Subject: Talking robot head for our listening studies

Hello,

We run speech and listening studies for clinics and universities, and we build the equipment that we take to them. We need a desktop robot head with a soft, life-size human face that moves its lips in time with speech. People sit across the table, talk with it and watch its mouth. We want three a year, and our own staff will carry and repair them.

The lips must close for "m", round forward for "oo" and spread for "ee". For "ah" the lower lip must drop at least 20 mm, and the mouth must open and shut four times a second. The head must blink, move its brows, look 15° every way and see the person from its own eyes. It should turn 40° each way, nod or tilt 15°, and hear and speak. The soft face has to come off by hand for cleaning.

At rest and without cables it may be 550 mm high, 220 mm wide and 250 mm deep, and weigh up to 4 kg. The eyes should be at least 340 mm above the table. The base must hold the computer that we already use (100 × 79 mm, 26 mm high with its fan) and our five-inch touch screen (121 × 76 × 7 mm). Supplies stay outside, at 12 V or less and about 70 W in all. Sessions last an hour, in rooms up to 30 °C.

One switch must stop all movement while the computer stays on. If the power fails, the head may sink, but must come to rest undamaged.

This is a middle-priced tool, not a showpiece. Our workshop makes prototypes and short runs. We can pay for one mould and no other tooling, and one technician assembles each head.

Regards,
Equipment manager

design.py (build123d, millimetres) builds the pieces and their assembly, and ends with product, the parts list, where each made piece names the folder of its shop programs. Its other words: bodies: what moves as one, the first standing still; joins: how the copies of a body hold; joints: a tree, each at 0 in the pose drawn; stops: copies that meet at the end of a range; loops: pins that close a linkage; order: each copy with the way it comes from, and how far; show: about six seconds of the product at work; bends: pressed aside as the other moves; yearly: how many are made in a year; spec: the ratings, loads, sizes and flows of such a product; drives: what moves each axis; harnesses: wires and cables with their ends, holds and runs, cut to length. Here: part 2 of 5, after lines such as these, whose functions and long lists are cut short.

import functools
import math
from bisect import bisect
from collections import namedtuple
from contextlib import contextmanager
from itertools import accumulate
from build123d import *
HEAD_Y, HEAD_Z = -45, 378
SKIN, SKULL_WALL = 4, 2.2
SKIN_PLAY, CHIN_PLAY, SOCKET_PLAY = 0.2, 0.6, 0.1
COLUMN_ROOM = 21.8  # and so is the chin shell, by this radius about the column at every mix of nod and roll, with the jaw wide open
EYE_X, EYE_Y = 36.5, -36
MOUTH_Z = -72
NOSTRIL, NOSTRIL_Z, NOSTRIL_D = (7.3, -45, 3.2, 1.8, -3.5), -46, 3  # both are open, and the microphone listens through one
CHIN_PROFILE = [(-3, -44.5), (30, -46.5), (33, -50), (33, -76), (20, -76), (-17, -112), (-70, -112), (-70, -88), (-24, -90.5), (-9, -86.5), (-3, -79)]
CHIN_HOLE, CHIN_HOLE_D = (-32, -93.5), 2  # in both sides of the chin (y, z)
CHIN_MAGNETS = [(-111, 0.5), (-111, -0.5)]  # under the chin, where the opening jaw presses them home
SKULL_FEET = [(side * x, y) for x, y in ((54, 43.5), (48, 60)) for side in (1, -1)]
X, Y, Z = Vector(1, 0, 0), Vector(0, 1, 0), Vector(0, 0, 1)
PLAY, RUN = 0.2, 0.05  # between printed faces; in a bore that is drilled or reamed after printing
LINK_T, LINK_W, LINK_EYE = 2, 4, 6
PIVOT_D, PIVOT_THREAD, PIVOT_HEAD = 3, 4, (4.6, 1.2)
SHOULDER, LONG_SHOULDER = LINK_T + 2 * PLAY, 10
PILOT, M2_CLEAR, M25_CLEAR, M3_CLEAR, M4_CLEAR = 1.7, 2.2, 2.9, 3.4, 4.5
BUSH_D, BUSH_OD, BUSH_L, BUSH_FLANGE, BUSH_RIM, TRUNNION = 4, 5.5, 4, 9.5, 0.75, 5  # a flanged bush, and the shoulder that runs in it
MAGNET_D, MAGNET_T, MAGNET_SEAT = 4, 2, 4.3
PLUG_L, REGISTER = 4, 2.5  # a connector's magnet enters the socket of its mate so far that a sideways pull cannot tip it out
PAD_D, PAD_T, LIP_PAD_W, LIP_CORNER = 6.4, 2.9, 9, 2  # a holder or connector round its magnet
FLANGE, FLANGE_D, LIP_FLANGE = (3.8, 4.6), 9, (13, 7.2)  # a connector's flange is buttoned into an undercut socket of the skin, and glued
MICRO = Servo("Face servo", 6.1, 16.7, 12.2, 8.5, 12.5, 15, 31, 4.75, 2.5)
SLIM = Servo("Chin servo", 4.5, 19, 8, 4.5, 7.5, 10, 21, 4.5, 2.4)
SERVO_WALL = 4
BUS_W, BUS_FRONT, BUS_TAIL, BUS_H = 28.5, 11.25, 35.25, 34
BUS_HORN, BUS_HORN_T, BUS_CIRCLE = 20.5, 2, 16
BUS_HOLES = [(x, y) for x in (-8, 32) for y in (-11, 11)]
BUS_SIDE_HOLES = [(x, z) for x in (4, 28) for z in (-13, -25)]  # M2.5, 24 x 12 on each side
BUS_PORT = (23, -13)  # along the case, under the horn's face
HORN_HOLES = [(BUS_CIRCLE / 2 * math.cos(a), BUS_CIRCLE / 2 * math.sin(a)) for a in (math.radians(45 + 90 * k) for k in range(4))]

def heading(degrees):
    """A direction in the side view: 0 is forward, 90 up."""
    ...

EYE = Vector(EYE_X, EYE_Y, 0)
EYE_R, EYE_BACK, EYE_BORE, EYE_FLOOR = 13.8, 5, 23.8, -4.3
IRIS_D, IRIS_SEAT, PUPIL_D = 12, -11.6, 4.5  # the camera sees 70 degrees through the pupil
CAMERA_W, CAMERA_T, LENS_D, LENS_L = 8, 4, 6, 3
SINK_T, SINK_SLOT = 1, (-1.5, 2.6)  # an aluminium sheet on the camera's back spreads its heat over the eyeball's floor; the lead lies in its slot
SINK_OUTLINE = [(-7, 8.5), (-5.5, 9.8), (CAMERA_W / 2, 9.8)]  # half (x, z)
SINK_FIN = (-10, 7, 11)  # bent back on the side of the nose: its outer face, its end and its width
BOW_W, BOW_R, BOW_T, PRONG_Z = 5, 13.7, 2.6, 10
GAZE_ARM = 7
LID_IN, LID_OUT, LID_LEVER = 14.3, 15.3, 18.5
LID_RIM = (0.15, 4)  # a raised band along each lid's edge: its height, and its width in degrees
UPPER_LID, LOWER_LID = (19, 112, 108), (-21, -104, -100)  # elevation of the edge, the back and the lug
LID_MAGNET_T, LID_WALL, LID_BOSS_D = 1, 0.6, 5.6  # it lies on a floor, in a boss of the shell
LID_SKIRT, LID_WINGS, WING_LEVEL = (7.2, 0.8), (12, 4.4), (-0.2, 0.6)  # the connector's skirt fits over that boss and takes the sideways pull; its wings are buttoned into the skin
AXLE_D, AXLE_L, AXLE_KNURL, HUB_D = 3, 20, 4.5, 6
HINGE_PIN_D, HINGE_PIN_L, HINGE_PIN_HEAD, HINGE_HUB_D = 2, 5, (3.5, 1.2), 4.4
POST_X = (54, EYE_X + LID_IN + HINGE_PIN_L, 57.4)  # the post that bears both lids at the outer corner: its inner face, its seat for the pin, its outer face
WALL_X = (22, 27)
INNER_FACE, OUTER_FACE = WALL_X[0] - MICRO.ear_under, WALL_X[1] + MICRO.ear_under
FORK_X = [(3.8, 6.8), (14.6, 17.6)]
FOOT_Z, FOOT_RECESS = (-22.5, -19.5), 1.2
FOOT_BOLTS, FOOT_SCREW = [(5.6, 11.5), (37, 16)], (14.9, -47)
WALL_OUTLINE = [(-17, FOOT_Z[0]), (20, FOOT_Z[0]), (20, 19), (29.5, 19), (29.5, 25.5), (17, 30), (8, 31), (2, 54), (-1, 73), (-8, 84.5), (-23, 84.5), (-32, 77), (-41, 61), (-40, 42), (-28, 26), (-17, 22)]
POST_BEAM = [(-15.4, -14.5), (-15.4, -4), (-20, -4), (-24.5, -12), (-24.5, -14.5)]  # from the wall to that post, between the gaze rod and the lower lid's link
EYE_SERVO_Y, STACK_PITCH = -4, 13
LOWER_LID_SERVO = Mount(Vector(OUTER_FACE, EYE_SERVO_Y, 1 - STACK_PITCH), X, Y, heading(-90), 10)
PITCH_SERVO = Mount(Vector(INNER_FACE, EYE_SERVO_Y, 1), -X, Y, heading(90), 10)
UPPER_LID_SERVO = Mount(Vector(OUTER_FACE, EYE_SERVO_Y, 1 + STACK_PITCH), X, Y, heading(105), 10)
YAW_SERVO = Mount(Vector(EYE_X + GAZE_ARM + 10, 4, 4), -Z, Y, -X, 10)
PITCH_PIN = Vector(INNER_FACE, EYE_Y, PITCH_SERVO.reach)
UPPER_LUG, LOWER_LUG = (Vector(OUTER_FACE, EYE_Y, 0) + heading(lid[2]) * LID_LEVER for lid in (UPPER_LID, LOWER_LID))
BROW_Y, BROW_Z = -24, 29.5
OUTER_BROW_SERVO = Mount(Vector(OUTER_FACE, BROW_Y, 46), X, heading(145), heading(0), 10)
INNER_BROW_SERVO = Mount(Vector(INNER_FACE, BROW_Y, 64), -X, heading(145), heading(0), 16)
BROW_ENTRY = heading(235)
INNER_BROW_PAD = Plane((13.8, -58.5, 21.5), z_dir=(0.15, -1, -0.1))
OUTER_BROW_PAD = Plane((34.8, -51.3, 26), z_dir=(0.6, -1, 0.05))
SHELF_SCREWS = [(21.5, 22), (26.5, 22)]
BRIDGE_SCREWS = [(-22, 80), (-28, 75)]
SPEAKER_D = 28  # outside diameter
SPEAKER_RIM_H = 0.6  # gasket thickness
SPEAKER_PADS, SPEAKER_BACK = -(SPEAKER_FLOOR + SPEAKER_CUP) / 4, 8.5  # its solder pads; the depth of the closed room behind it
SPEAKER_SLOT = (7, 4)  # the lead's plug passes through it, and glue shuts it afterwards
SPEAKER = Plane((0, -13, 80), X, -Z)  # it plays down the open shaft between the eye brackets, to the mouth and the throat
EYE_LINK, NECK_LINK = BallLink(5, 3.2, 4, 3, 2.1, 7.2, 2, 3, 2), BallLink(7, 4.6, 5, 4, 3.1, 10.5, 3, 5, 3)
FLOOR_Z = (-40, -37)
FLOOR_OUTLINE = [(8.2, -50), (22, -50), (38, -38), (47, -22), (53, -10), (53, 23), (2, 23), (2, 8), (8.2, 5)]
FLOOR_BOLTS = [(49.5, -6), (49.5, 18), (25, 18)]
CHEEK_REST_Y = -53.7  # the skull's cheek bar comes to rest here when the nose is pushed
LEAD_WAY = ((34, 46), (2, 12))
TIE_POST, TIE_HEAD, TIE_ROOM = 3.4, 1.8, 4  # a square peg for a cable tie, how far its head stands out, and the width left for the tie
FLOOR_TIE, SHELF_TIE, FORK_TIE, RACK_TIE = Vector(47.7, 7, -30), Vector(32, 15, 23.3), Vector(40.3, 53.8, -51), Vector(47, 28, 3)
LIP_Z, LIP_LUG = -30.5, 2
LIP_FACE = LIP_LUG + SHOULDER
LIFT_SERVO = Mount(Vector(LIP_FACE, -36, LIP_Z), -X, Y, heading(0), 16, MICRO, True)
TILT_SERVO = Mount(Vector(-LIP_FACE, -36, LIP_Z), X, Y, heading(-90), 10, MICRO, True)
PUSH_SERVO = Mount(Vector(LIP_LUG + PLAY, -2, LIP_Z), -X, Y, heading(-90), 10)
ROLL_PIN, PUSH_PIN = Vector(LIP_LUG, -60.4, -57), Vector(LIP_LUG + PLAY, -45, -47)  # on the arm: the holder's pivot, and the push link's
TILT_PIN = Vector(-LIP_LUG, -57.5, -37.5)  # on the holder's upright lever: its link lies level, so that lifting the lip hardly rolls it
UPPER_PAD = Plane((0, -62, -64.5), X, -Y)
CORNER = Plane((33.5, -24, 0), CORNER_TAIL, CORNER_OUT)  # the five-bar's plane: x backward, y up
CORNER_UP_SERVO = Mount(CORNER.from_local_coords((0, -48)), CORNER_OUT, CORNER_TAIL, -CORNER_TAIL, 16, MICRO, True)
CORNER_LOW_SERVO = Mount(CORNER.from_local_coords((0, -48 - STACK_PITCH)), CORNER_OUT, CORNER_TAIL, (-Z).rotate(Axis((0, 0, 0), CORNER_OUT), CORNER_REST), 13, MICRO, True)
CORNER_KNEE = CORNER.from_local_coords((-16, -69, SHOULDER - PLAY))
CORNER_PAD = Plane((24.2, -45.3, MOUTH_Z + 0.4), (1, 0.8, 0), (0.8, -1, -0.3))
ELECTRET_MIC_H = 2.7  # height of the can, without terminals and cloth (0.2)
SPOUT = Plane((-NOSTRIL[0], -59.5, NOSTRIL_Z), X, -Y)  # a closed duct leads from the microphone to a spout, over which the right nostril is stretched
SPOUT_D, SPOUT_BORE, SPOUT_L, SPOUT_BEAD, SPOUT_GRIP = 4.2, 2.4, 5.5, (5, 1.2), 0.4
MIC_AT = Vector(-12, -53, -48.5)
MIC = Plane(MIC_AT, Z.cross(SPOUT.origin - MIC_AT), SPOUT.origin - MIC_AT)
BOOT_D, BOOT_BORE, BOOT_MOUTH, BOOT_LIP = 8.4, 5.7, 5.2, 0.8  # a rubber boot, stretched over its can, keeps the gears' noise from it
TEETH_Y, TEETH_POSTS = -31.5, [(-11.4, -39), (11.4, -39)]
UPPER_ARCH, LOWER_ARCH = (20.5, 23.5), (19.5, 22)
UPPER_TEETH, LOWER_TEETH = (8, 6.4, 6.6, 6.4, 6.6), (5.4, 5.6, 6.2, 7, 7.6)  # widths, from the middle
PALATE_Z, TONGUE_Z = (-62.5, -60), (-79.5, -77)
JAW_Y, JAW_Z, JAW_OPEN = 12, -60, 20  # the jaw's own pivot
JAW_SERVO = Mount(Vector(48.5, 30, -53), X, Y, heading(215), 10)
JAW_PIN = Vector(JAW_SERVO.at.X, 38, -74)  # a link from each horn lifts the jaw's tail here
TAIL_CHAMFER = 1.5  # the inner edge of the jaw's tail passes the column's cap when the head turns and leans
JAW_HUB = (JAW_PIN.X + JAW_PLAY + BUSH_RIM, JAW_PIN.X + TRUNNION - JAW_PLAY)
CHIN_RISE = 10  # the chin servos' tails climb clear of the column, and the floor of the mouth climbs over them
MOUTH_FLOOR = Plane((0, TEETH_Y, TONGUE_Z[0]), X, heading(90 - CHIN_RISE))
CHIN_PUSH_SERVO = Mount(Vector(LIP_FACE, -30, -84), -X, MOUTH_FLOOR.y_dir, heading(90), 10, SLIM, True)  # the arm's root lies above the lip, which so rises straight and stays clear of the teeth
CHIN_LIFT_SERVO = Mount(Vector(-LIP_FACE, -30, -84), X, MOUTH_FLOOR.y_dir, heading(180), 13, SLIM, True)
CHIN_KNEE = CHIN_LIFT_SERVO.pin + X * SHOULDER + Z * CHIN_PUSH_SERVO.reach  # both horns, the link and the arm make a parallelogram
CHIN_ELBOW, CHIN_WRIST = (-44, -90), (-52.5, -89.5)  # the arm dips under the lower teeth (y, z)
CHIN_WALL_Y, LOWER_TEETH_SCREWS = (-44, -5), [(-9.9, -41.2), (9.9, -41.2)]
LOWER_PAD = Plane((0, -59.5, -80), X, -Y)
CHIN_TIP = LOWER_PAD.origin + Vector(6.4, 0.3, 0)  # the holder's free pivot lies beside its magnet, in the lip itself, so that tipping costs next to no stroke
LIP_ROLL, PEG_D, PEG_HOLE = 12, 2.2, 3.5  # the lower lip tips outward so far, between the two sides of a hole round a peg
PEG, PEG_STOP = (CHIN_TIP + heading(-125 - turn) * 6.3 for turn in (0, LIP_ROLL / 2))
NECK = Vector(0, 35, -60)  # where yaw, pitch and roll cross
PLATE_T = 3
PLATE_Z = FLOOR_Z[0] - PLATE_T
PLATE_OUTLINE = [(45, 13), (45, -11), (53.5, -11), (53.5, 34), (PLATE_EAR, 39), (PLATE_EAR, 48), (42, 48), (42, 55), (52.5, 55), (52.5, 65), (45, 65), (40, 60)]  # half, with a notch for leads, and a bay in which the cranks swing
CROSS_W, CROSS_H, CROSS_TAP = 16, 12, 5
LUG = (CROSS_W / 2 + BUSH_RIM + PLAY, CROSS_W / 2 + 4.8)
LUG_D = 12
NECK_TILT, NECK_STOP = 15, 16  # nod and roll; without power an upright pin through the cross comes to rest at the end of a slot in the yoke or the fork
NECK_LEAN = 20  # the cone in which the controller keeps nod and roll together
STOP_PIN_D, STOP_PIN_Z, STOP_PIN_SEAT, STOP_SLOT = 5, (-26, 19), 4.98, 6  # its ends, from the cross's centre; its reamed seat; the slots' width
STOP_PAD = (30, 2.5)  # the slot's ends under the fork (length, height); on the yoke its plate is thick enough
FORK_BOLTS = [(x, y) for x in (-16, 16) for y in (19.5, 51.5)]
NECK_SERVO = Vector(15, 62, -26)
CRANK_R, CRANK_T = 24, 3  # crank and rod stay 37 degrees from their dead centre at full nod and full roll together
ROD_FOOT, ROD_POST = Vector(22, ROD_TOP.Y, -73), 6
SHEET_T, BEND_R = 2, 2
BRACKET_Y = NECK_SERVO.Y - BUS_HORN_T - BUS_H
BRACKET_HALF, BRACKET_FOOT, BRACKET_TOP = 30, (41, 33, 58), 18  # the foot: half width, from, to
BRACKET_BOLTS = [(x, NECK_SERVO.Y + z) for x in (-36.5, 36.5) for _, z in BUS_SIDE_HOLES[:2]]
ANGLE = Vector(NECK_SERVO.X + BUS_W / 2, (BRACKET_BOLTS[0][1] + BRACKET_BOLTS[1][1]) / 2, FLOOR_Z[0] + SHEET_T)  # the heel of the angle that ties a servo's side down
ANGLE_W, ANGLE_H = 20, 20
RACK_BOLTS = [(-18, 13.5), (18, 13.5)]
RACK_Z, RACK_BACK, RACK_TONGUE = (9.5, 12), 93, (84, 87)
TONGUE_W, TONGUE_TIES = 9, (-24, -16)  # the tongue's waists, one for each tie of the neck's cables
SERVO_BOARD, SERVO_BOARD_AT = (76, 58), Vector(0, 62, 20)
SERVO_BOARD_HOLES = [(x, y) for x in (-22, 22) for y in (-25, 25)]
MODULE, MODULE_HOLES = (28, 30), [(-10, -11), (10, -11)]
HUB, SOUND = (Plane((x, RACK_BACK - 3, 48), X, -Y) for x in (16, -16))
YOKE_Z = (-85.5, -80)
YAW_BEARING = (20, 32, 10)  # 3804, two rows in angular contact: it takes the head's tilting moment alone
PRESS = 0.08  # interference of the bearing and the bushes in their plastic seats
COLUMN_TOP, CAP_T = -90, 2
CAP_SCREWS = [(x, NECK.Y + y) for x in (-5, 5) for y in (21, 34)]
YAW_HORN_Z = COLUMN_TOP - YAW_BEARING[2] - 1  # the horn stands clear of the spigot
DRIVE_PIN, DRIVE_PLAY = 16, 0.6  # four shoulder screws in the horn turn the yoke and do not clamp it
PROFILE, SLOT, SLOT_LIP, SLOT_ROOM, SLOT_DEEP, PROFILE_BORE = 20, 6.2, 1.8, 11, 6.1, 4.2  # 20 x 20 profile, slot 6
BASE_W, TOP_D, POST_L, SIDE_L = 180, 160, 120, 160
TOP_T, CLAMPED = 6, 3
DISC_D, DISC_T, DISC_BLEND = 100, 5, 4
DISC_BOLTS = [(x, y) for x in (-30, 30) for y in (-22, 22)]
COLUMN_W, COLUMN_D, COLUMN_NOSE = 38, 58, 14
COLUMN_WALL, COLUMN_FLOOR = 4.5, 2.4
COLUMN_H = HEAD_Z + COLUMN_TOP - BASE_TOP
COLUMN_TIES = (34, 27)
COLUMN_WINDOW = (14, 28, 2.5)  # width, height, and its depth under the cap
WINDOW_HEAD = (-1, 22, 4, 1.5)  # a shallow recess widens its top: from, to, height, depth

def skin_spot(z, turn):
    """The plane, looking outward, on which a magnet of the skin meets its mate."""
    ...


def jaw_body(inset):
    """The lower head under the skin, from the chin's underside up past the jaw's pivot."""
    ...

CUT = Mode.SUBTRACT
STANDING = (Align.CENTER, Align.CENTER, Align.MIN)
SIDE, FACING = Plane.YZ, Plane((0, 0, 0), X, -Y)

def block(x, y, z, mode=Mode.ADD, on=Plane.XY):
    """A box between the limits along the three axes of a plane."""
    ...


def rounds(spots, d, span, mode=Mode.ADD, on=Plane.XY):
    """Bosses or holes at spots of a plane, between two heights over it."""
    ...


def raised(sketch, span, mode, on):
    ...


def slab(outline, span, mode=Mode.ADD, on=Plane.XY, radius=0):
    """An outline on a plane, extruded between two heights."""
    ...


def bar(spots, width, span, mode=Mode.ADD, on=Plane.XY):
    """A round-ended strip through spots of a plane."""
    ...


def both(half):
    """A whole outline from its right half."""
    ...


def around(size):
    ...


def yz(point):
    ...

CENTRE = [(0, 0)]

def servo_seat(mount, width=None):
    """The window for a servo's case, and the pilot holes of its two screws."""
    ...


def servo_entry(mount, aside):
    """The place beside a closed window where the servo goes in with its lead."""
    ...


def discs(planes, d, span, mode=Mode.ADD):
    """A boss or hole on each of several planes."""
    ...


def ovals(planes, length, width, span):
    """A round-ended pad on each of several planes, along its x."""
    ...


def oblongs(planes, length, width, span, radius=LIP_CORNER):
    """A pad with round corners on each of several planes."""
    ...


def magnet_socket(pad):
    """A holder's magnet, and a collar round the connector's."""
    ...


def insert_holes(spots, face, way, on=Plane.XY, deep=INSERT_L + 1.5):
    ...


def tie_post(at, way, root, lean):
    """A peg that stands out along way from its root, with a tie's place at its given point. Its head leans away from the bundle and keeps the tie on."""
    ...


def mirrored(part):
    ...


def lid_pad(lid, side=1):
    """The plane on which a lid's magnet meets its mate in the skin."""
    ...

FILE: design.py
def make_chin_shell():
    walls = [(side * (LIP_FACE + SLIM.ear_top - SERVO_WALL), side * (LIP_FACE + SLIM.ear_top)) for side in (1, -1)]
    hub, tail, face = [(JAW_Y, JAW_Z)], yz(JAW_PIN), JAW_PIN.X
    magnets = [skin_spot(*spot) for spot in CHIN_MAGNETS]
    pivot_at = Vector(0, JAW_Y, JAW_Z)
    throat = Plane(pivot_at + (NECK - pivot_at).rotate(Axis.X, -JAW_OPEN), X, Z.rotate(Axis.X, -JAW_OPEN))
    top, foot = (Vector(COLUMN_ROOM, 0, COLUMN_TOP + CAP_T - NECK.Z - down).rotate(Axis.Y, -NECK_LEAN) for down in (0, 60))
    rise = (CHIN_WALL_Y[1] - TEETH_Y) * math.tan(math.radians(CHIN_RISE))
    ridge = [(CHIN_WALL_Y[1], TONGUE_Z[0] + rise), (TEETH_Y, TONGUE_Z[0]), (CHIN_WALL_Y[0], TONGUE_Z[0])]  # the walls bear the floor of the mouth
    with BuildPart() as struts:  # the wall is twice as thick where the shell is narrow
        block((-60, 60), (-32, 16), (-112, -74))
        add(jaw_body(SKIN + CHIN_PLAY + 2 * SKULL_WALL), mode=CUT)
    with BuildPart() as room:
        add(jaw_body(SKIN + CHIN_PLAY + SKULL_WALL))
        add(struts.part, mode=CUT)
        for wall in walls:
            block(wall, CHIN_WALL_Y, (-120, TONGUE_Z[0]), CUT)
    with BuildPart() as shell:
        add(jaw_body(SKIN + CHIN_PLAY))
        slab(CHIN_PROFILE, (-90, 90), Mode.INTERSECT, SIDE)
        add(room.part, mode=CUT)
        with BuildPart():
            discs(magnets, 7.4, (-MAGNET_T - 1.3, REGISTER - 1))
            discs(magnets, PAD_D - 0.2, (0, REGISTER - 0.1))
            block((walls[0][0], walls[1][0]), (CHIN_WALL_Y[1] - 5.5, CHIN_WALL_Y[1]), (TONGUE_Z[1] - 5, TONGUE_Z[1]))
            for side, wall in zip((1, -1), walls):
                slab([(y, -97) for y in CHIN_WALL_Y] + ridge, wall, on=SIDE)
                rounds(hub, BUSH_FLANGE + 1.5, [side * x for x in JAW_HUB], on=SIDE)
                with BuildPart() as lug:
                    bar([(tail[0] - 14, tail[1] + 1.5), tail], LINK_EYE + 0.6, (side * (face - PIVOT_THREAD - 0.6), side * face), on=SIDE)
                    chamfer(lug.faces().sort_by(Axis((0, 0, 0), X * side))[0].edges(), TAIL_CHAMFER)
        with BuildPart(mode=CUT):
            slab([(-70, -100.5), (-42, -100.5), (-42, -90), (-44.5, -87), (-44.5, -80), (-70, -80)], (-7, 11), on=SIDE)  # for the lower lip's arm
            discs(magnets, MAGNET_SEAT, (-MAGNET_T, REGISTER + 1))
            with Locations(throat.offset(foot.Z)):  # the cone that the column sweeps under the open jaw
                Cone(foot.X, top.X, top.Z - foot.Z, align=STANDING)
            for turn in (NECK_STOP, -NECK_STOP):  # and the column where the stop pin holds full nod and full roll together, beyond that cone
                with Locations(throat.location * Rot(0, turn, 0) * Rot(-NECK_STOP, 0, 0) * Pos(0, 0, COLUMN_TOP + CAP_T - NECK.Z - 59)):
                    Cylinder(COLUMN_ROOM, 60, align=STANDING)
            for side in (1, -1):
                rounds(hub, BUSH_OD, (side * face, side * 70), on=SIDE)
                rounds(hub, BUSH_FLANGE + 1, (side * (face - 5), side * JAW_HUB[0]), on=SIDE)
                rounds(hub, 7.8, (side * JAW_HUB[1], side * 70), on=SIDE)
                rounds([tail], PILOT, (side * 30, side * 70), on=SIDE)
                rounds([CHIN_HOLE], CHIN_HOLE_D, (side * 14, side * 70), on=SIDE)
            rounds(LOWER_TEETH_SCREWS, PILOT, (TONGUE_Z[0] - 5, TONGUE_Z[0]))
        for side, mount in ((1, CHIN_PUSH_SERVO), (-1, CHIN_LIFT_SERVO)):
            servo_seat(mount, (side * (SLIM.width / 2 + 0.25), -side * 10))
    return shell.part


def tooth_row(arch, widths, gum, crown):
    """A gum along half an ellipse, with a rounded tooth for each width on both sides."""
    a, b = arch
    with BuildSketch(mode=Mode.PRIVATE) as band:
        with Locations((0, TEETH_Y)):
            Ellipse(a - 0.6, b - 0.6)
            Ellipse(a - 4.6, b - 4.6, mode=CUT)
            Rectangle(60, 40, align=(Align.CENTER, Align.MIN), mode=CUT)
    raised(band.sketch, gum, Mode.ADD, Plane.XY)
    line = Edge.make_spline([(a * math.sin(k * math.pi / 16), TEETH_Y - b * math.cos(k * math.pi / 16)) for k in range(9)])
    for end, width in zip(accumulate(widths), widths):
        at, along = line @ ((end - width / 2) / line.length), line % ((end - width / 2) / line.length)
        tooth = Solid.make_box(width, 3.8, crown[1] - crown[0], Plane((-width / 2, 0, crown[0])))
        tooth = Plane(at, along, Z) * tooth.fillet(1.6, tooth.edges())
        add([tooth, tooth.mirror(Plane.YZ)])


def arch_plate(arch, span):
    with BuildSketch(mode=Mode.PRIVATE) as plate:
        with Locations((0, TEETH_Y)):
            Ellipse(arch[0] - 2, arch[1] - 2)
            Rectangle(60, 40, align=(Align.CENTER, Align.MIN), mode=CUT)
    raised(plate.sketch, span, Mode.ADD, Plane.XY)


def make_upper_teeth():
    with BuildPart() as teeth:
        arch_plate(UPPER_ARCH, PALATE_Z)
        tooth_row(UPPER_ARCH, UPPER_TEETH, (-65.5, PALATE_Z[1]), (MOUTH_Z + 0.3, -62))
        rounds(TEETH_POSTS, M2_CLEAR, PALATE_Z, CUT)
    return teeth.part


def make_lower_teeth():
    with BuildPart() as teeth:
        arch_plate(LOWER_ARCH, TONGUE_Z)
        slab(both([(LOWER_ARCH[0] - 0.8, 0), (22, CHIN_WALL_Y[1] - TEETH_Y)]), (0, TONGUE_Z[1] - TONGUE_Z[0]), on=MOUTH_FLOOR)
        block((-8, 8), (-47, 0), (TONGUE_Z[0], MOUTH_Z), CUT)  # for the lower lip's horns
        tooth_row(LOWER_ARCH, LOWER_TEETH, (TONGUE_Z[0], -76.5), (TONGUE_Z[0] + 0.3, MOUTH_Z - 1))
        rounds(LOWER_TEETH_SCREWS, M2_CLEAR, TONGUE_Z, CUT)
        rounds(LOWER_TEETH_SCREWS, 4.2, (TONGUE_Z[1], MOUTH_Z), CUT)
    return teeth.part


def make_round_connector():
    with BuildPart() as connector:
        rounds(CENTRE, PAD_D, (REGISTER, FLANGE[0]))
        rounds(CENTRE, FLANGE_D, FLANGE)
        rounds(CENTRE, MAGNET_D + 0.1, (0, PLUG_L), CUT)
    return connector.part


def make_lip_connector():
    with BuildPart() as connector:
        oblongs([Plane.XY], LIP_PAD_W, PAD_D, (REGISTER, FLANGE[0]))
        oblongs([Plane.XY], *LIP_FLANGE, FLANGE)
        rounds(CENTRE, MAGNET_D + 0.1, (0, PLUG_L), CUT)
    return connector.part


def make_lid_connector():
    with BuildPart() as connector:
        rounds(CENTRE, LID_SKIRT[0], (-LID_SKIRT[1], WING_LEVEL[1]))
        rounds(CENTRE, LID_BOSS_D, (0, LID_MAGNET_T + LID_WALL))
        ovals([Plane.XY], *LID_WINGS, WING_LEVEL)
        rounds(CENTRE, LID_BOSS_D + PLAY, (-LID_SKIRT[1], 0), CUT)
        rounds(CENTRE, MAGNET_D + 0.1, (0, LID_MAGNET_T), CUT)
    return connector.part


# ---- Links
def link(a, b, boss=0):
    """A flat link for the pins a and b, along x; with a boss, its far end takes a pivot screw's thread."""
    ends = [(0, 0), (math.dist(a, b), 0)]
    with BuildPart() as strip:
        bar(ends, LINK_W, around(LINK_T))
        rounds(ends, LINK_EYE, around(LINK_T))
        if boss:
            rounds(ends[1:], LINK_EYE, (LINK_T / 2 - boss, LINK_T / 2))
            rounds(ends[1:], PILOT, (-boss, boss), CUT)
        rounds(ends[:1] if boss else ends, PIVOT_D + RUN, around(LINK_T), CUT)
    return strip.part


def brow_pin(mount):
    return Vector(mount.at.X, BROW_Y - mount.reach, BROW_Z)


def in_corner(point):
    return tuple(CORNER.to_local_coords(point))[:2]


def make_upper_lid_link():
    return link(yz(UPPER_LID_SERVO.pin), yz(UPPER_LUG))


def make_lower_lid_link():
    return link(yz(LOWER_LID_SERVO.pin), yz(LOWER_LUG))


def make_eye_pitch_link():
    return link(yz(PITCH_SERVO.pin), yz(PITCH_PIN))


def make_inner_brow_link():
    return link(yz(INNER_BROW_SERVO.pin), yz(brow_pin(INNER_BROW_SERVO)))


def make_outer_brow_link():
    return link(yz(OUTER_BROW_SERVO.pin), yz(brow_pin(OUTER_BROW_SERVO)))


def make_lip_tilt_link():
    return link(yz(TILT_SERVO.pin), yz(TILT_PIN))


def make_lip_push_link():
    return link(yz(PUSH_SERVO.pin), yz(PUSH_PIN))


def make_lower_lip_link():
    return link(yz(CHIN_LIFT_SERVO.pin), yz(CHIN_KNEE))


def make_jaw_link():
    return link(yz(JAW_SERVO.pin), yz(JAW_PIN))


def make_corner_link():
    return link(in_corner(CORNER_LOW_SERVO.pin), in_corner(CORNER_KNEE), PIVOT_THREAD + PLAY)


# ---- Lips
def make_left_corner_holder():
    top, knee = in_corner(CORNER_UP_SERVO.pin), in_corner(CORNER_KNEE)
    near, far = (PLAY, PLAY + LINK_T), (SHOULDER, SHOULDER + LINK_T)
    with BuildPart() as holder:
        bar([top, (knee[0], knee[1] + 8)], LINK_W, near, on=CORNER)
        rounds([top], LINK_EYE, near, on=CORNER)
        bar([(knee[0], knee[1] + 13), (knee[0], knee[1] + 8)], LINK_W, (near[0], far[1]), on=CORNER)
        bar([(knee[0], knee[1] + 13), knee, (knee[0] - 6, MOUTH_Z)], LINK_W, far, on=CORNER)
        rounds([knee], LINK_EYE, far, on=CORNER)
        rounds(CENTRE, 12, (0, 5), CUT, CORNER_PAD)
        rounds(CENTRE, PAD_D, (-PAD_T, 0), on=CORNER_PAD)
        magnet_socket(CORNER_PAD)
        rounds([top, knee], PIVOT_D + RUN, (0, 6), CUT, CORNER)
    return holder.part


def make_right_corner_holder():
    return mirrored(make_left_corner_holder())


def make_upper_lip_arm():
    ends, face = [yz(LIFT_SERVO.pin), yz(ROLL_PIN)], LIP_LUG + PLAY
    fork = [yz(LIFT_SERVO.pin + (ROLL_PIN - LIFT_SERVO.pin) * share) for share in (0.2, 0.75)]
    with BuildPart() as arm:
        bar(ends, LINK_W + 0.5, (face, face + LINK_T), on=SIDE)
        bar([fork[0], yz(PUSH_PIN), fork[1]], LINK_W, (face, face + LINK_T), on=SIDE)
        rounds(ends, LINK_EYE, (face, face + LINK_T), on=SIDE)
        rounds([yz(PUSH_PIN)], LINK_EYE, (face, face + PIVOT_THREAD + PLAY), on=SIDE)
        rounds(ends, PIVOT_D + RUN, (0, 8), CUT, SIDE)
        rounds([yz(PUSH_PIN)], PILOT, (0, 8), CUT, SIDE)
    return arm.part


def make_upper_lip_holder():
    pins = [yz(ROLL_PIN), yz(TILT_PIN)]
    with BuildPart() as holder:
        bar(pins, LINK_W, (-LIP_LUG, LIP_LUG), on=SIDE)
        rounds(pins, 5.4, (-LIP_LUG, LIP_LUG), on=SIDE)
        block((-LIP_LUG, LIP_LUG), (0, ROLL_PIN.Z - UPPER_PAD.origin.Z), (-PAD_T, 0), on=UPPER_PAD)
        oblongs([UPPER_PAD], 8, PAD_D, (-PAD_T, 0), 1.5)
        magnet_socket(UPPER_PAD)
        rounds(pins, PILOT, (-3, 3), CUT, SIDE)
    return holder.part


def make_lower_lip_arm():
    root, knee, tip, stop = yz(CHIN_PUSH_SERVO.pin), yz(CHIN_KNEE), yz(CHIN_TIP), yz(PEG_STOP)
    web, cheek = ((x + PLAY, x + PLAY + LINK_T) for x in (LIP_LUG, CHIN_TIP.X))
    with BuildPart() as arm:
        bar([knee, root, CHIN_ELBOW, CHIN_WRIST], LINK_EYE, web, on=SIDE)
        rounds([knee], LINK_EYE, (-LIP_LUG, web[1]), on=SIDE)
        bar([CHIN_ELBOW, CHIN_WRIST], LINK_EYE, (web[0], cheek[0]), on=SIDE)
        bar([CHIN_WRIST, stop, tip], LINK_EYE, cheek, on=SIDE)
        rounds([stop], 5.6, (web[0], cheek[0]), CUT, SIDE)  # for the holder's tail
        rounds([stop], PEG_HOLE, cheek, CUT, SIDE)
        rounds([root, tip], PIVOT_D + RUN, (0, 10), CUT, SIDE)
        rounds([knee], PILOT, (-8, 8), CUT, SIDE)
    return arm.part


def make_lower_lip_holder():
    face = CHIN_TIP.X
    with BuildPart() as holder:
        rounds(CENTRE, PAD_D, (-PAD_T, 0), on=LOWER_PAD)
        rounds([yz(CHIN_TIP)], 4.6, (0, face), on=SIDE)
        bar([yz(CHIN_TIP), yz(PEG)], 3.2, (face - LINK_T, face), on=SIDE)
        rounds([yz(PEG)], PEG_D, (face, face + PLAY + LINK_T), on=SIDE)
        magnet_socket(LOWER_PAD)
        rounds([yz(CHIN_TIP)], PILOT, (0, face), CUT, SIDE)
    return holder.part


def microphone_seat():
    """The boot snaps in from behind, and its lip seals on the mouth of a duct that ends in the nostril's spout."""
    seat, spout, back = flip(MIC, -1), flip(SPOUT, -1), -ELECTRET_MIC_H - BOOT_LIP

    def duct(start, mouth, end, mode):
        loft([Face(Wire.make_circle(mouth / 2, seat.offset(start))), Face(Wire.make_circle(end / 2, spout))], mode=mode)

    block((10, 16), (-53.5, -48.5), (MIC_AT.Z + 4, FLOOR_Z[1]))
    discs([seat], BOOT_D + 2.4, (back - 0.8, 2 * BOOT_LIP))
    duct(2 * BOOT_LIP, BOOT_D - 2, SPOUT_D, Mode.ADD)
    discs([spout], SPOUT_D, (0, SPOUT_L - SPOUT_BEAD[1]))
    with Locations(spout.offset(SPOUT_L - SPOUT_BEAD[1])):
        Cone(SPOUT_BEAD[0] / 2, SPOUT_D / 2 - 0.1, SPOUT_BEAD[1], align=STANDING)
    discs([seat], BOOT_D - PLAY, (back, BOOT_LIP - 0.1), CUT)
    discs([seat], BOOT_D - 0.8, (back - 3, back), CUT)
    duct(BOOT_LIP - 0.1, NOSTRIL_D, SPOUT_BORE, CUT)
    discs([spout], SPOUT_BORE, (0, SPOUT_L), CUT)


def mouth_frame(with_push_servo):
    """One half of the mouth's frame: lip servos on its floor, corner servos under it, posts for the eye bracket."""
    wall = (LIP_FACE + MICRO.ear_top - SERVO_WALL, LIP_FACE + MICRO.ear_top)
    low = CORNER_LOW_SERVO.at.Z - MICRO.width / 2
    with BuildPart() as frame:
        slab(FLOOR_OUTLINE, FLOOR_Z, radius=1)
        block(wall, (-50, -13.5), (FLOOR_Z[1], FOOT_Z[0]))
        block(wall, (CHEEK_REST_Y, -50), (FOOT_Z[0] - 5.5, FOOT_Z[0]))
        servo_seat(LIFT_SERVO, (-10, LIP_Z - FLOOR_Z[1]))
        if with_push_servo:
            block((PUSH_SERVO.at.X + MICRO.ear_under, PUSH_SERVO.at.X + MICRO.ear_under + SERVO_WALL), (-13.8, 21), (FLOOR_Z[1], FOOT_Z[0]))
            servo_seat(PUSH_SERVO, (-10, LIP_Z - FLOOR_Z[1]))
        else:
            microphone_seat()
            block((18, 21), (-51, -44.5), FLOOR_Z, CUT)  # for the microphone's lead
            block((17, 21), (-10, 21), (FLOOR_Z[1], FOOT_Z[0]))
        rounds(FOOT_BOLTS, 7, (FLOOR_Z[1], FOOT_Z[0]))
        block((-11.5, 22.5), (low, FLOOR_Z[0]), (-MICRO.ear_top, -MICRO.ear_top + SERVO_WALL), on=CORNER)
        servo_seat(CORNER_UP_SERVO, (-10, MICRO.width / 2 + 0.25))
        servo_seat(CORNER_LOW_SERVO, (-10, 10))
        rounds(TEETH_POSTS[1:], 6, (PALATE_Z[1], FLOOR_Z[0]))
        rounds(TEETH_POSTS[1:], PILOT, (PALATE_Z[1], PALATE_Z[1] + 5), CUT)
        block(*LEAD_WAY, FLOOR_Z, CUT)
        tie_post(FLOOR_TIE, Z, FLOOR_TIE.Z - FLOOR_Z[1], X + Y)
        rounds(FLOOR_BOLTS, M3_CLEAR, FLOOR_Z, CUT)
        insert_holes(FOOT_BOLTS, FOOT_Z[0], -1)
        rounds([FOOT_SCREW], PILOT, (FOOT_Z[0] - 5.5, FOOT_Z[0]), CUT)
        rounds(FORK_BOLTS, M3_CLEAR, (FLOOR_Z[0], FLOOR_Z[0] + 1), CUT)  # for the tip of the fork's screw
    return frame.part


def make_left_mouth_frame():
    return mouth_frame(True)


def make_right_mouth_frame():
    return mirrored(mouth_frame(False))


# ---- Eyes: eyeball, iris, frame and lids are built round the eye's centre
def eyeball(side):
    with BuildPart() as ball:
        Sphere(EYE_R, rotation=(90, 0, 0))
        block((-20, 20), (EYE_BACK, 20), (-20, 20), CUT)
        with BuildPart(mode=CUT):
            rounds(CENTRE, EYE_BORE, (-EYE_BACK - 1, -EYE_FLOOR), on=FACING)
            block((-20, 20), (-20, 20), around(2 * (PRONG_Z + PLAY)), Mode.INTERSECT)
            block((side * 4.6, side * 20), (-20, 2.6), (-20, -EYE_LINK.seat), CUT)  # the ball link's seat
        rounds(CENTRE, IRIS_D + PLAY, (-IRIS_SEAT, 20), CUT, FACING)
        rounds(CENTRE, LENS_D + PLAY, (0, 20), CUT, FACING)
        block(around(CAMERA_W + PLAY), (EYE_FLOOR - CAMERA_T, EYE_FLOOR), around(CAMERA_W + PLAY), CUT)
        rounds(CENTRE, PIVOT_D + RUN, (-20, 20), CUT)
        for way in (1, -1):
            rounds(CENTRE, PIVOT_HEAD[0] + 2 * PLAY, (way * (PRONG_Z + SHOULDER - PLAY), way * 20), CUT)
        rounds([(side * GAZE_ARM, 0)], PILOT, (-10, 0), CUT)
        rounds([(side * GAZE_ARM, 0)], 4.2, (0, 20), CUT)  # for the driver
    return ball.part


def make_left_eyeball():
    return eyeball(1)


def make_right_eyeball():
    return eyeball(-1)


def make_iris():
    with BuildPart() as iris:
        Sphere(EYE_R, rotation=(90, 0, 0))
        rounds(CENTRE, IRIS_D, (-IRIS_SEAT, 20), Mode.INTERSECT, FACING)
        rounds(CENTRE, PUPIL_D, (0, 20), CUT, FACING)
    return iris.part


def sink_plate():
    """The heat sink's flat part, with the slot for the camera's lead."""
    slab(SINK_OUTLINE + [(x, -z) for x, z in SINK_OUTLINE[::-1]], (0, SINK_T), radius=1)
    bar([(SINK_SLOT[0], 0), (CAMERA_W, 0)], SINK_SLOT[1], (0, SINK_T), CUT)


def make_camera_heat_sink():
    """Built on the camera's back, with z pointing away from it."""
    outer, end, wide = SINK_FIN
    with BuildPart() as sink:
        with BuildSketch(FACING) as section:
            Polygon((outer, 0), (0, 0), (0, SINK_T), (outer + SINK_T, SINK_T), (outer + SINK_T, end - EYE_FLOOR), (outer, end - EYE_FLOOR), align=None)
            fillet(section.vertices().sort_by_distance((outer + SINK_T, SINK_T))[0], SINK_T)
            fillet(section.vertices().sort_by_distance((outer, 0))[0], 2 * SINK_T)
        extrude(amount=wide / 2, both=True)
        sink_plate()
    return sink.part


def make_left_eye_frame():
    hub = (INNER_FACE - EYE_X, FORK_X[1][0] - PLAY - EYE_X)
    with BuildPart() as frame:
        rounds(CENTRE, 2 * BOW_R, around(BOW_W), on=SIDE)
        block((-5, 5), (0, 20), around(2 * PRONG_Z), Mode.INTERSECT)
        rounds(CENTRE, BOW_W, around(2 * PRONG_Z))
        with BuildPart(mode=CUT):
            rounds(CENTRE, 2 * (BOW_R - BOW_T), (-5, 5), on=SIDE)
            block((-5, 5), (-20, 20), around(2 * (PRONG_Z - BOW_T)), Mode.INTERSECT)
        bar([(0, 13), (hub[1] + 2, 13), (hub[1] - 2.6, 8.4), (hub[1] - 2.6, 0)], 4.4, around(5.4))
        rounds(CENTRE, HUB_D + 1, hub, on=SIDE)
        bar([(0, 0), (0, PITCH_PIN.Z)], 5.4, (hub[0], hub[0] + PIVOT_THREAD + PLAY), on=SIDE)
        rounds(CENTRE, AXLE_D + RUN, hub, CUT, SIDE)
        rounds([(0, PITCH_PIN.Z)], PILOT, hub, CUT, SIDE)
        for way in (1, -1):
            rounds(CENTRE, BOW_W, (way * (PRONG_Z - PIVOT_THREAD - PLAY), way * PRONG_Z))
        rounds(CENTRE, PILOT, (-20, 20), CUT)
    return frame.part


def make_right_eye_frame():
    return mirrored(make_left_eye_frame())

def lid(edge, back, lug):
    """A shell between two elevations. The upper lid's hubs lie next to the eyeball; the lower lid's reach round them."""
    def fan(a, b):
        return [(0, 0), *(yz(heading(a + (b - a) * k / 3) * 30) for k in range(4))]

    outside = EYE_X - FORK_X[1][1] - PLAY
    middle = (LID_IN + outside) / 2
    hubs = [(HUB_D, -1, middle, outside), (HINGE_HUB_D, 1, LID_IN + 1.7, POST_X[0] - PLAY - EYE_X)]
    pin, face, pad = yz(heading(lug) * LID_LEVER), OUTER_FACE - EYE_X, lid_pad((edge,))
    pad = Plane(pad.origin - EYE, pad.x_dir, pad.z_dir)
    with BuildPart() as shell:
        Sphere(LID_OUT, rotation=(0, 90, 90))
        slab(fan(edge, back), (-20, 20), Mode.INTERSECT, SIDE)
        with BuildPart():
            Sphere(LID_OUT + LID_RIM[0], rotation=(0, 90, 90))
            slab(fan(edge, edge + math.copysign(LID_RIM[1], edge)), around(2 * EYE_R), Mode.INTERSECT, SIDE)
        for d, way, step, end in hubs:
            if edge > 0:
                rounds(CENTRE, d, (way * LID_IN, way * (step - PLAY / 2)), on=SIDE)
            else:
                with BuildPart():
                    rounds(CENTRE, d + 4, (way * 12, way * end), on=SIDE)
                    slab(fan(-62, back - 25), (-20, 20), Mode.INTERSECT, SIDE)
                rounds(CENTRE, d + 0.6, (0, way * (step + PLAY / 2)), CUT, SIDE)
                rounds(CENTRE, d, (way * (step + PLAY / 2), way * end), on=SIDE)
        bar([yz(heading(lug - math.copysign(8, lug)) * (LID_IN - 1)), pin], 5.2, (face - PIVOT_THREAD - PLAY, face), on=SIDE)
        discs([pad], LID_BOSS_D, (-LID_MAGNET_T - PLAY, 0))
        Sphere(LID_IN, rotation=(0, 90, 90), mode=CUT)
        discs([pad], MAGNET_D + 0.1, (-LID_MAGNET_T, 0), CUT)
        rounds(CENTRE, AXLE_D + RUN, (-25, 0), CUT, SIDE)
        rounds(CENTRE, HINGE_PIN_D + RUN, (0, 25), CUT, SIDE)
        rounds([pin], PILOT, (0, 10), CUT, SIDE)
    return shell.part


def make_left_upper_lid():
    return lid(*UPPER_LID)


def make_left_lower_lid():
    return lid(*LOWER_LID)


def make_right_upper_lid():
    return mirrored(make_left_upper_lid())


def make_right_lower_lid():
    return mirrored(make_left_lower_lid())


def make_left_eye_bracket():
    with BuildPart() as bracket:
        slab(WALL_OUTLINE, WALL_X, on=SIDE)
        slab([(9, -50), (20, -50), (38, -25), (38, 9), (40.5, 12), (40.5, 22), (32, 22), (32, 13), (27, 13), (27, 22), (2, 22), (2, -40), (9, -40)], FOOT_Z)
        for cheek in FORK_X:
            slab([(EYE_Y - 3.5, 0), (EYE_Y - 3.5, FOOT_Z[1]), (EYE_Y + 12, FOOT_Z[1]), (EYE_Y + 3.5, -8), (EYE_Y + 3.5, 0)], cheek, on=SIDE)
            rounds([yz(EYE)], 7, cheek, on=SIDE)
        rounds([(BROW_Y, BROW_Z)], 7, (INNER_FACE + LONG_SHOULDER - PLAY, OUTER_FACE - LONG_SHOULDER + PLAY), on=SIDE)
        slab(POST_BEAM, (WALL_X[0], POST_X[2]), on=SIDE)
        block((WALL_X[0], EYE_X), (POST_BEAM[-1][0], POST_BEAM[0][0]), (FOOT_Z[1], POST_BEAM[0][1]))
        with BuildPart():
            slab([POST_BEAM[1], (EYE_Y + 0.6, 2.1), (EYE_Y - 1.6, -1.5), POST_BEAM[-1]], POST_X[::2], on=SIDE)
            rounds([yz(EYE)], HINGE_HUB_D, POST_X[::2], on=SIDE)
            slab([(POST_X[1], EYE_Y - 3), (60, EYE_Y - 3), (60, EYE_Y + 12), (POST_X[1], EYE_Y + 2)], (-20, 20), CUT)
        for mount in (LOWER_LID_SERVO, PITCH_SERVO, UPPER_LID_SERVO):
            servo_seat(mount, around(STACK_PITCH + 0.1))
        servo_entry(UPPER_LID_SERVO, Z)
        for mount in (INNER_BROW_SERVO, OUTER_BROW_SERVO):
            servo_seat(mount)
            servo_entry(mount, BROW_ENTRY)
        rounds([yz(EYE)], HINGE_PIN_D, POST_X[::2], CUT, SIDE)
        rounds([yz(EYE)], AXLE_D + RUN, (0, 20), CUT, SIDE)
        rounds([(BROW_Y, BROW_Z)], PILOT, (0, 40), CUT, SIDE)
        rounds(BRIDGE_SCREWS + SHELF_SCREWS, M2_CLEAR, WALL_X, CUT, SIDE)
        rounds(FOOT_BOLTS, M3_CLEAR, FOOT_Z, CUT)
        rounds([FOOT_SCREW], M2_CLEAR, FOOT_Z, CUT)
        rounds([FOOT_SCREW], 4.4, (FOOT_Z[1] - FOOT_RECESS, FOOT_Z[1]), CUT)
    return bracket.part


def make_right_eye_bracket():
    return mirrored(make_left_eye_bracket())


def make_left_gaze_shelf():
    low = YAW_SERVO.at.Z + MICRO.ear_under
    with BuildPart() as shelf:
        slab([(WALL_X[1], 19), (47.5, 19), (47.5, -8), (60, -8), (62, -4), (62, 29), (WALL_X[1], 29)], (low, low + SERVO_WALL))
        block((WALL_X[1], WALL_X[1] + 9), (19, 29), (low, low + 6))
        tie_post(SHELF_TIE, -Y, 4, X)
        servo_seat(YAW_SERVO)
        rounds(SHELF_SCREWS, PILOT, (WALL_X[1], WALL_X[1] + 9), CUT, SIDE)
    return shelf.part


def make_right_gaze_shelf():
    return mirrored(make_left_gaze_shelf())


def brow_lever(mount, pad):
    face, inward = mount.at.X, -mount.out.X
    root, pin, tip = (BROW_Y, BROW_Z), yz(brow_pin(mount)), pad.origin - pad.z_dir * (PAD_T + 1.2)
    with BuildPart() as lever:
        bar([root, pin, yz(tip)], 5, (face, face + inward * (PIVOT_THREAD + PLAY)), on=SIDE)
        rounds([root], HUB_D + 1, (face, face + inward * (LONG_SHOULDER - 2 * PLAY)), on=SIDE)
        rounds([yz(tip)], 4.6, (face, tip.X), on=SIDE)
        block((-15, 15), (-15, 15), (-0.6, 10), CUT, pad)
        block(around(7), around(7), (-PAD_T - 2, 0), on=Plane(pad.origin, Z.cross(pad.z_dir), pad.z_dir))
        magnet_socket(pad)
        rounds([root], PIVOT_D + RUN, (0, 50), CUT, SIDE)
        rounds([pin], PILOT, (0, 50), CUT, SIDE)
    return lever.part


def make_left_inner_brow_lever():
    return brow_lever(INNER_BROW_SERVO, INNER_BROW_PAD)


def make_left_outer_brow_lever():
    return brow_lever(OUTER_BROW_SERVO, OUTER_BROW_PAD)


def make_right_inner_brow_lever():
    return mirrored(make_left_inner_brow_lever())


def make_right_outer_brow_lever():
    return mirrored(make_left_outer_brow_lever())


def make_brow_bridge():
    """It ties the eye brackets together, and its cup shuts the back of the speaker."""
    top = SPEAKER.origin.Z + SPEAKER_BACK + 1.5
    with BuildPart() as bridge:
        for side in (1, -1):
            bar(BRIDGE_SCREWS, 7, (side * (WALL_X[0] - 8), side * WALL_X[0]), on=SIDE)
        slab(both([(WALL_X[0], SPEAKER.origin.Z), (WALL_X[0], top - 5.5), (12, top - 2)]), (15, 25), on=FACING)
        rounds(CENTRE, SPEAKER_D + 3.2, (-SPEAKER_BACK - 1.5, 0), on=SPEAKER)
        rounds(CENTRE, SPEAKER_D + PLAY, (-SPEAKER_RIM_H - 0.5, 10), CUT, SPEAKER)
        rounds(CENTRE, SPEAKER_D - 3, (-SPEAKER_BACK, 0), CUT, SPEAKER)
        bar([(x, SPEAKER_PADS) for x in around(SPEAKER_SLOT[0] - SPEAKER_SLOT[1])], SPEAKER_SLOT[1], (-12, 0), CUT, SPEAKER)
        for side in (1, -1):
            rounds(BRIDGE_SCREWS, PILOT, (side * (WALL_X[0] - 8), side * WALL_X[0]), CUT, SIDE)
    return bridge.part


# ---- Neck
def plate_taps():
    return [(side * x, y) for x, y in FLOOR_BOLTS for side in (1, -1)] + FORK_BOLTS + BRACKET_BOLTS


def make_head_plate():
    with BuildPart() as plate:
        slab(both(PLATE_OUTLINE), (0, PLATE_T), radius=2)
        slab(both([(24, 27), (24, 44)]), (0, PLATE_T), CUT, radius=5)
        rounds(plate_taps(), 3, (0, PLATE_T), CUT)  # M3
        rounds(SKULL_FEET, M3_CLEAR, (0, PLATE_T), CUT)
    return plate.part


def stop_slot(along, heights):
    """The room in which one end of the stop pin swings, between two heights from the cross's centre; the pin lands along either round end."""
    slope, ends = math.radians(NECK_STOP), []
    for h in heights:
        with BuildSketch(Plane(NECK + Z * h, along, Z), mode=Mode.PRIVATE) as end:
            SlotOverall(2 * abs(h) * math.tan(slope) + STOP_PIN_D / math.cos(slope), STOP_SLOT)
        ends.append(end.sketch)
    loft(ends, mode=CUT)


def make_neck_fork():
    """Hangs under the head plate, with the roll lugs, the jaw's servos and its pivots."""
    face = JAW_SERVO.at.X
    outer = face - MICRO.ear_under
    base = (PLATE_Z - CLAMPED, PLATE_Z)
    with BuildPart() as fork:
        block((-outer, outer), (15, 55.5), base)
        block(around(STOP_PAD[0]), (NECK.Y - LUG[0], NECK.Y + LUG[0]), (base[0] - STOP_PAD[1], base[0]))
        stop_slot(X, (CROSS_H / 2, STOP_PIN_Z[1]))
        for side in (1, -1):
            block((side * (outer - SERVO_WALL), side * outer), (15, 55.5), (JAW_SERVO.at.Z - 5, base[0]))
            lug = [-NECK.Y + side * v for v in LUG]
            block(around(LUG_D), (NECK.Z, base[0]), lug, on=FACING)
            rounds([(0, NECK.Z)], LUG_D, lug, on=FACING)
            slab([(NECK.Y + side * LUG[1], NECK.Z + 4.2), (NECK.Y + side * LUG[1], base[0]), (NECK.Y + side * (LUG[1] + 6), base[0])], around(LUG_D), on=SIDE)
            servo_seat(flip(JAW_SERVO, side))  # open below: the servo goes in with its lead
            block((side * (outer - SERVO_WALL), side * face), (13, 19), (base[0] - 3, PLATE_Z))
            hanger = (side * (face - 6.5), side * face)
            slab([(13, base[0]), (JAW_Y - 4.5, JAW_Z + 1.5), (JAW_Y + 4.5, JAW_Z - 1.5), (19, base[0] - 7), (19, base[0])], hanger, on=SIDE)
            rounds([(JAW_Y, JAW_Z)], BUSH_FLANGE, hanger, on=SIDE)
            insert_holes([(JAW_Y, JAW_Z)], side * face, -side, SIDE, 6.5)
            block((side * outer, side * (FORK_TIE.X + TIE_POST / 2)), (47, 55.5), base)
            tie_post(flip(FORK_TIE, side), -Z, base[0] - FORK_TIE.Z, Y - X * side)
        rounds([(0, NECK.Z)], BUSH_OD, (-60, 0), CUT, FACING)
        rounds(FORK_BOLTS, M3_CLEAR, base, CUT)
        rounds(FLOOR_BOLTS[2:] + [(-x, y) for x, y in FLOOR_BOLTS[2:]] + BRACKET_BOLTS, M3_CLEAR, (PLATE_Z - 1.8, PLATE_Z), CUT)  # for the tips of the screws from above
    return fork.part


def make_neck_cross():
    with BuildPart() as cross:
        Box(CROSS_W, CROSS_W, CROSS_H)
        for plane in (SIDE, FACING):
            rounds(CENTRE, 3, around(CROSS_W), CUT, plane)  # M3
        rounds(CENTRE, STOP_PIN_SEAT, around(CROSS_H), CUT)
    return cross.part


def make_neck_yoke():
    back, spigot = ROD_FOOT.Y - NECK_LINK.seat, (COLUMN_TOP - YAW_BEARING[2], COLUMN_TOP)
    axis, feet = [(0, NECK.Y)], [(side * ROD_FOOT.X, ROD_FOOT.Z) for side in (1, -1)]
    with BuildPart() as yoke:
        slab(both([(9, NECK.Y - 17), (17, NECK.Y - 9), (17, back - 14), (ROD_FOOT.X + 4.5, back - 7), (ROD_FOOT.X + 4.5, back)]), YOKE_Z)
        rounds(axis, YAW_BEARING[0] + 3, (COLUMN_TOP, YOKE_Z[0]))
        rounds(axis, YAW_BEARING[0] + PRESS, spigot)
        chamfer(yoke.edges().sort_by(Axis.Z)[0], 0.3)
        stop_slot(Y, (STOP_PIN_Z[0] - 1, -CROSS_H / 2))
        for side, foot in zip((1, -1), feet):
            cheek = [side * v for v in LUG]
            slab([(NECK.Y - 9, YOKE_Z[1]), (back - 3, YOKE_Z[1]), (NECK.Y + 11, YOKE_Z[1] + 7), (NECK.Y + LUG_D / 2, NECK.Z), (NECK.Y - LUG_D / 2, NECK.Z)], cheek, on=SIDE)
            rounds([yz(NECK)], LUG_D, cheek, on=SIDE)
            slab([(side * LUG[1], YOKE_Z[1]), (side * 17, YOKE_Z[1]), (side * LUG[1], NECK.Z - 13)], (-NECK.Y - 4, -NECK.Y + 4), on=FACING)
            block((foot[0] - 4.5, foot[0] + 4.5), (back - ROD_POST, back), (YOKE_Z[1], foot[1]))
        rounds(feet, 9, (-back, ROD_POST - back), on=FACING)
        rounds(feet, 3.2, (-back, ROD_POST - back), CUT, FACING)
        rounds([yz(NECK)], BUSH_OD, (-20, 20), CUT, SIDE)
        horn = [(x, NECK.Y + y) for x, y in HORN_HOLES]
        rounds(horn, PIVOT_D + RUN, (YAW_HORN_Z, YOKE_Z[1]), CUT)
        rounds(horn, PIVOT_HEAD[0] + 2 * PLAY, (YAW_HORN_Z + DRIVE_PIN - DRIVE_PLAY, YOKE_Z[1]), CUT)
        for x, y in HORN_HOLES:
            bar([(x, NECK.Y + y), (2 * x, NECK.Y + 2 * y)], 2.2, spigot, CUT)  # the thin wall outside each hole is left out
            block((0, x), (NECK.Y + y - 1.8, NECK.Y + y + 1.8), (YAW_HORN_Z + DRIVE_PIN - DRIVE_PLAY, YOKE_Z[1]), CUT)  # and so is the one between the screw's head and the slot
        rounds(CAP_SCREWS[::2], 6.2, YOKE_Z, CUT)  # the cap's front screws go in through these
    return yoke.part


def make_neck_crank():
    with BuildPart() as crank:
        with BuildSketch() as outline:
            Circle(11.5)
            with Locations((CRANK_R / 2, 0)):
                SlotCenterToCenter(CRANK_R, 9)
            fillet(outline.vertices().filter_by_position(Axis.X, 9, 11.4), 4)
        extrude(amount=CRANK_T)
        rounds(CENTRE, 8, (0, CRANK_T), CUT)
        rounds(HORN_HOLES, M2_CLEAR, (0, CRANK_T), CUT)
        rounds([(CRANK_R, 0)], 3, (0, CRANK_T), CUT)  # M3
    return crank.part


def bracket_servo_holes():
    return [(side * NECK_SERVO.X + across, NECK_SERVO.Z + along) for side in (1, -1) for along, across in BUS_HOLES]


def bracket_foot_holes():
    """Four for its own screws, and two that clear the tips of the fork's."""
    return BRACKET_BOLTS + [(x, y) for x, y in FORK_BOLTS if y > BRACKET_Y]


def make_neck_servo_bracket():
    low, front, (half, start, end) = FLOOR_Z[0], BRACKET_Y - SHEET_T, BRACKET_FOOT
    with BuildPart() as bracket:
        with BuildSketch(SIDE) as section:
            Polygon((front, low), (end, low), (end, low + SHEET_T), (BRACKET_Y, low + SHEET_T), (BRACKET_Y, BRACKET_TOP), (front, BRACKET_TOP), align=None)
            fillet(section.vertices().sort_by_distance((BRACKET_Y, low + SHEET_T))[0], BEND_R)
            fillet(section.vertices().sort_by_distance((front, low))[0], BEND_R + SHEET_T)
        extrude(amount=BRACKET_HALF, both=True)
        block((-half, half), (start, end), (low, low + SHEET_T))
        rounds(bracket_foot_holes(), M3_CLEAR, (low, low + SHEET_T), CUT)
        rounds(bracket_servo_holes(), M25_CLEAR, (-BRACKET_Y, -front), CUT, FACING)
        rounds(RACK_BOLTS, M3_CLEAR, (-BRACKET_Y, -front), CUT, FACING)
    return bracket.part


def angle_holes():
    """In the foot (x, y), and in the upright (y, z)."""
    foot = [(x - ANGLE.X, y - ANGLE.Y) for x, y in BRACKET_BOLTS if x > 0]
    return foot, [(y, NECK_SERVO.Z + BUS_SIDE_HOLES[0][0] - ANGLE.Z) for _, y in foot]


def make_neck_servo_angle():
    toe, (foot, upright) = BRACKET_FOOT[0] - ANGLE.X, angle_holes()
    with BuildPart() as angle:
        with BuildSketch(FACING) as section:
            Polygon((0, 0), (toe, 0), (toe, SHEET_T), (SHEET_T, SHEET_T), (SHEET_T, ANGLE_H), (0, ANGLE_H), align=None)
            fillet(section.vertices().sort_by_distance((SHEET_T, SHEET_T))[0], BEND_R)
            fillet(section.vertices().sort_by_distance((0, 0))[0], BEND_R + SHEET_T)
        extrude(amount=ANGLE_W / 2, both=True)
        rounds(foot, M3_CLEAR + PLAY, (0, SHEET_T), CUT)
        rounds(upright, M25_CLEAR + PLAY, (0, SHEET_T), CUT, SIDE)
    return angle.part


def servo_board_spots():
    return [(SERVO_BOARD_AT.X + x, SERVO_BOARD_AT.Y + y) for x, y in SERVO_BOARD_HOLES]


def make_board_rack():
    horn, edge = RACK_TIE.X + TIE_POST / 2, TONGUE_W / 2 + TIE_HEAD
    with BuildPart() as rack:
        slab(both([(horn, BRACKET_Y), (horn, BRACKET_Y + 4), (28, BRACKET_Y + 4), (28, RACK_BACK + 2.5)]), RACK_Z)
        for side in (1, -1):
            tie_post(flip(RACK_TIE, side), -Z, RACK_Z[0] - RACK_TIE.Z, -Y - X * side)
        slab(both([(15, 44), (15, 82)]), RACK_Z, CUT, radius=4)
        block((-28, 28), (BRACKET_Y, BRACKET_Y + 6.5), (RACK_Z[0], 17.5))
        slab(both([(28, RACK_Z[0]), (28, 30), (30, 33), (30, 41)]), (-RACK_BACK - 2.5, -RACK_BACK), on=FACING)
        bar([(-3, 29), (3, 29)], 9, (-RACK_BACK - 2.5, -RACK_BACK), CUT, FACING)  # for the USB cable
        slab(both([(edge, -30), (edge, -12), (15, RACK_Z[0])]), [-y for y in RACK_TONGUE], on=FACING)  # the neck's cables are tied to this tongue
        for z in TONGUE_TIES:
            for side in (1, -1):
                block((side * TONGUE_W / 2, side * edge), RACK_TONGUE, (z - TIE_ROOM / 2, z + TIE_ROOM / 2), CUT)
        rounds(servo_board_spots(), 7, (RACK_Z[1], SERVO_BOARD_AT.Z))
        for module in (HUB, SOUND):
            rounds(MODULE_HOLES, 5, (-3, 0), on=module)
            rounds(MODULE_HOLES, PILOT, (-6, 0), CUT, module)
        insert_holes(servo_board_spots(), SERVO_BOARD_AT.Z, -1)
        insert_holes(RACK_BOLTS, -BRACKET_Y, -1, FACING)
    return rack.part


def column_section():
    with BuildSketch(mode=Mode.PRIVATE) as section:
        Rectangle(COLUMN_W, COLUMN_D)
        fillet(section.vertices().group_by(Axis.Y)[-1], 3)
        fillet(section.vertices().group_by(Axis.Y)[0], COLUMN_NOSE)
        with Locations(*[(side * (COLUMN_W / 2 + 13), -3) for side in (1, -1)]):
            Circle(14, mode=CUT)  # a shallow flute down each side
    return section.sketch


def cap_screws():
    return [(x, HEAD_Y + y) for x, y in CAP_SCREWS]


def make_column_cap():
    """It holds the yaw bearing's outer ring down in its seat."""
    with BuildPart() as cap:
        extrude(column_section(), amount=CAP_T)
        rounds([(0, HEAD_Y + NECK.Y)], YAW_BEARING[1] - 3, (0, CAP_T), CUT)
        rounds(cap_screws(), M3_CLEAR, (0, CAP_T), CUT)
    return cap.part


def make_column():
    """Column and disc in one, built on the disc's underside."""
    axis, horn = HEAD_Y + NECK.Y, COLUMN_H + YAW_HORN_Z - COLUMN_TOP
    pocket = (horn - BUS_HORN_T - BUS_H, horn - BUS_HORN_T + 0.4)
    screws = [(across, axis + along) for along, across in BUS_HOLES]
    wide, high, lintel = COLUMN_WINDOW
    with BuildPart() as column:
        rounds(CENTRE, DISC_D, (0, DISC_T))
        fillet(column.edges().sort_by(Axis.Z)[-1], DISC_BLEND)
        extrude(column_section(), amount=COLUMN_H)
        slab(both([(COLUMN_W / 2 - COLUMN_WALL, -21.5), (COLUMN_W / 2 - COLUMN_WALL, 25.5)]), (0, pocket[0] - COLUMN_FLOOR), CUT, radius=3)
        block(around(BUS_W + 0.8), (axis - BUS_FRONT - 0.4, COLUMN_D), pocket, CUT)  # the yaw servo slides in from behind, and the yoke centres it
        block(around(BUS_HORN + 1), (axis, COLUMN_D), (pocket[1], horn + 0.3), CUT)
        rounds([(0, axis)], YAW_BEARING[1] - 3, (pocket[1], COLUMN_H), CUT)
        rounds([(0, axis)], YAW_BEARING[1] - PRESS, (COLUMN_H - YAW_BEARING[2], COLUMN_H), CUT)
        chamfer(column.edges().filter_by(GeomType.CIRCLE).group_by(Axis.Z)[-1].sort_by(SortBy.LENGTH)[-1], 0.4)
        insert_holes(cap_screws(), COLUMN_H, -1)
        for side in (1, -1):
            block((side * BUS_W / 2, side * COLUMN_W), (axis + BUS_PORT[0] - wide / 2, axis + BUS_PORT[0] + wide / 2), (COLUMN_H - lintel - high, COLUMN_H - lintel), CUT)
            block((side * (COLUMN_W / 2 - WINDOW_HEAD[3]), side * COLUMN_W), WINDOW_HEAD[:2], (COLUMN_H - lintel - WINDOW_HEAD[2], COLUMN_H - lintel), CUT)
        bar([(0, pocket[0] - 22), (0, pocket[0] - 13)], 16, (-COLUMN_D, 0), CUT, FACING)  # the neck's wires come out here
        for z in COLUMN_TIES:
            for side in (1, -1):
                block((side * 3, side * 5), (20, COLUMN_D), (z - 2.5, z + 2.5), CUT)  # for a cable tie
        rounds(DISC_BOLTS, M3_CLEAR, (0, DISC_T), CUT)
        rounds(screws, M25_CLEAR + PLAY, (pocket[0] - 3, pocket[0]), CUT)
    return column.part


# ---- Base
def profile_outline():
    half, lip = PROFILE / 2, PROFILE / 2 - SLOT_LIP
    floor = half - SLOT_DEEP
    flank = [(half - 1, half), (SLOT / 2, half), (SLOT / 2, lip), (SLOT_ROOM / 2, lip), (SLOT_ROOM / 2, lip - 1.6), (floor - 1.1, floor)]
    points, out = both(flank), []
    for _ in range(4):
        out, points = out + points, [(-v, u) for u, v in points]
    return out


def profile(length):
    with BuildPart() as rail:
        slab(profile_outline(), around(length))
        rounds(CENTRE, PROFILE_BORE, around(length), CUT)
    return rail.part


def make_cross_rail():
    return profile(BASE_W)


def make_side_rail():
    return profile(SIDE_L)


def make_short_rail():
    return profile(POST_L)
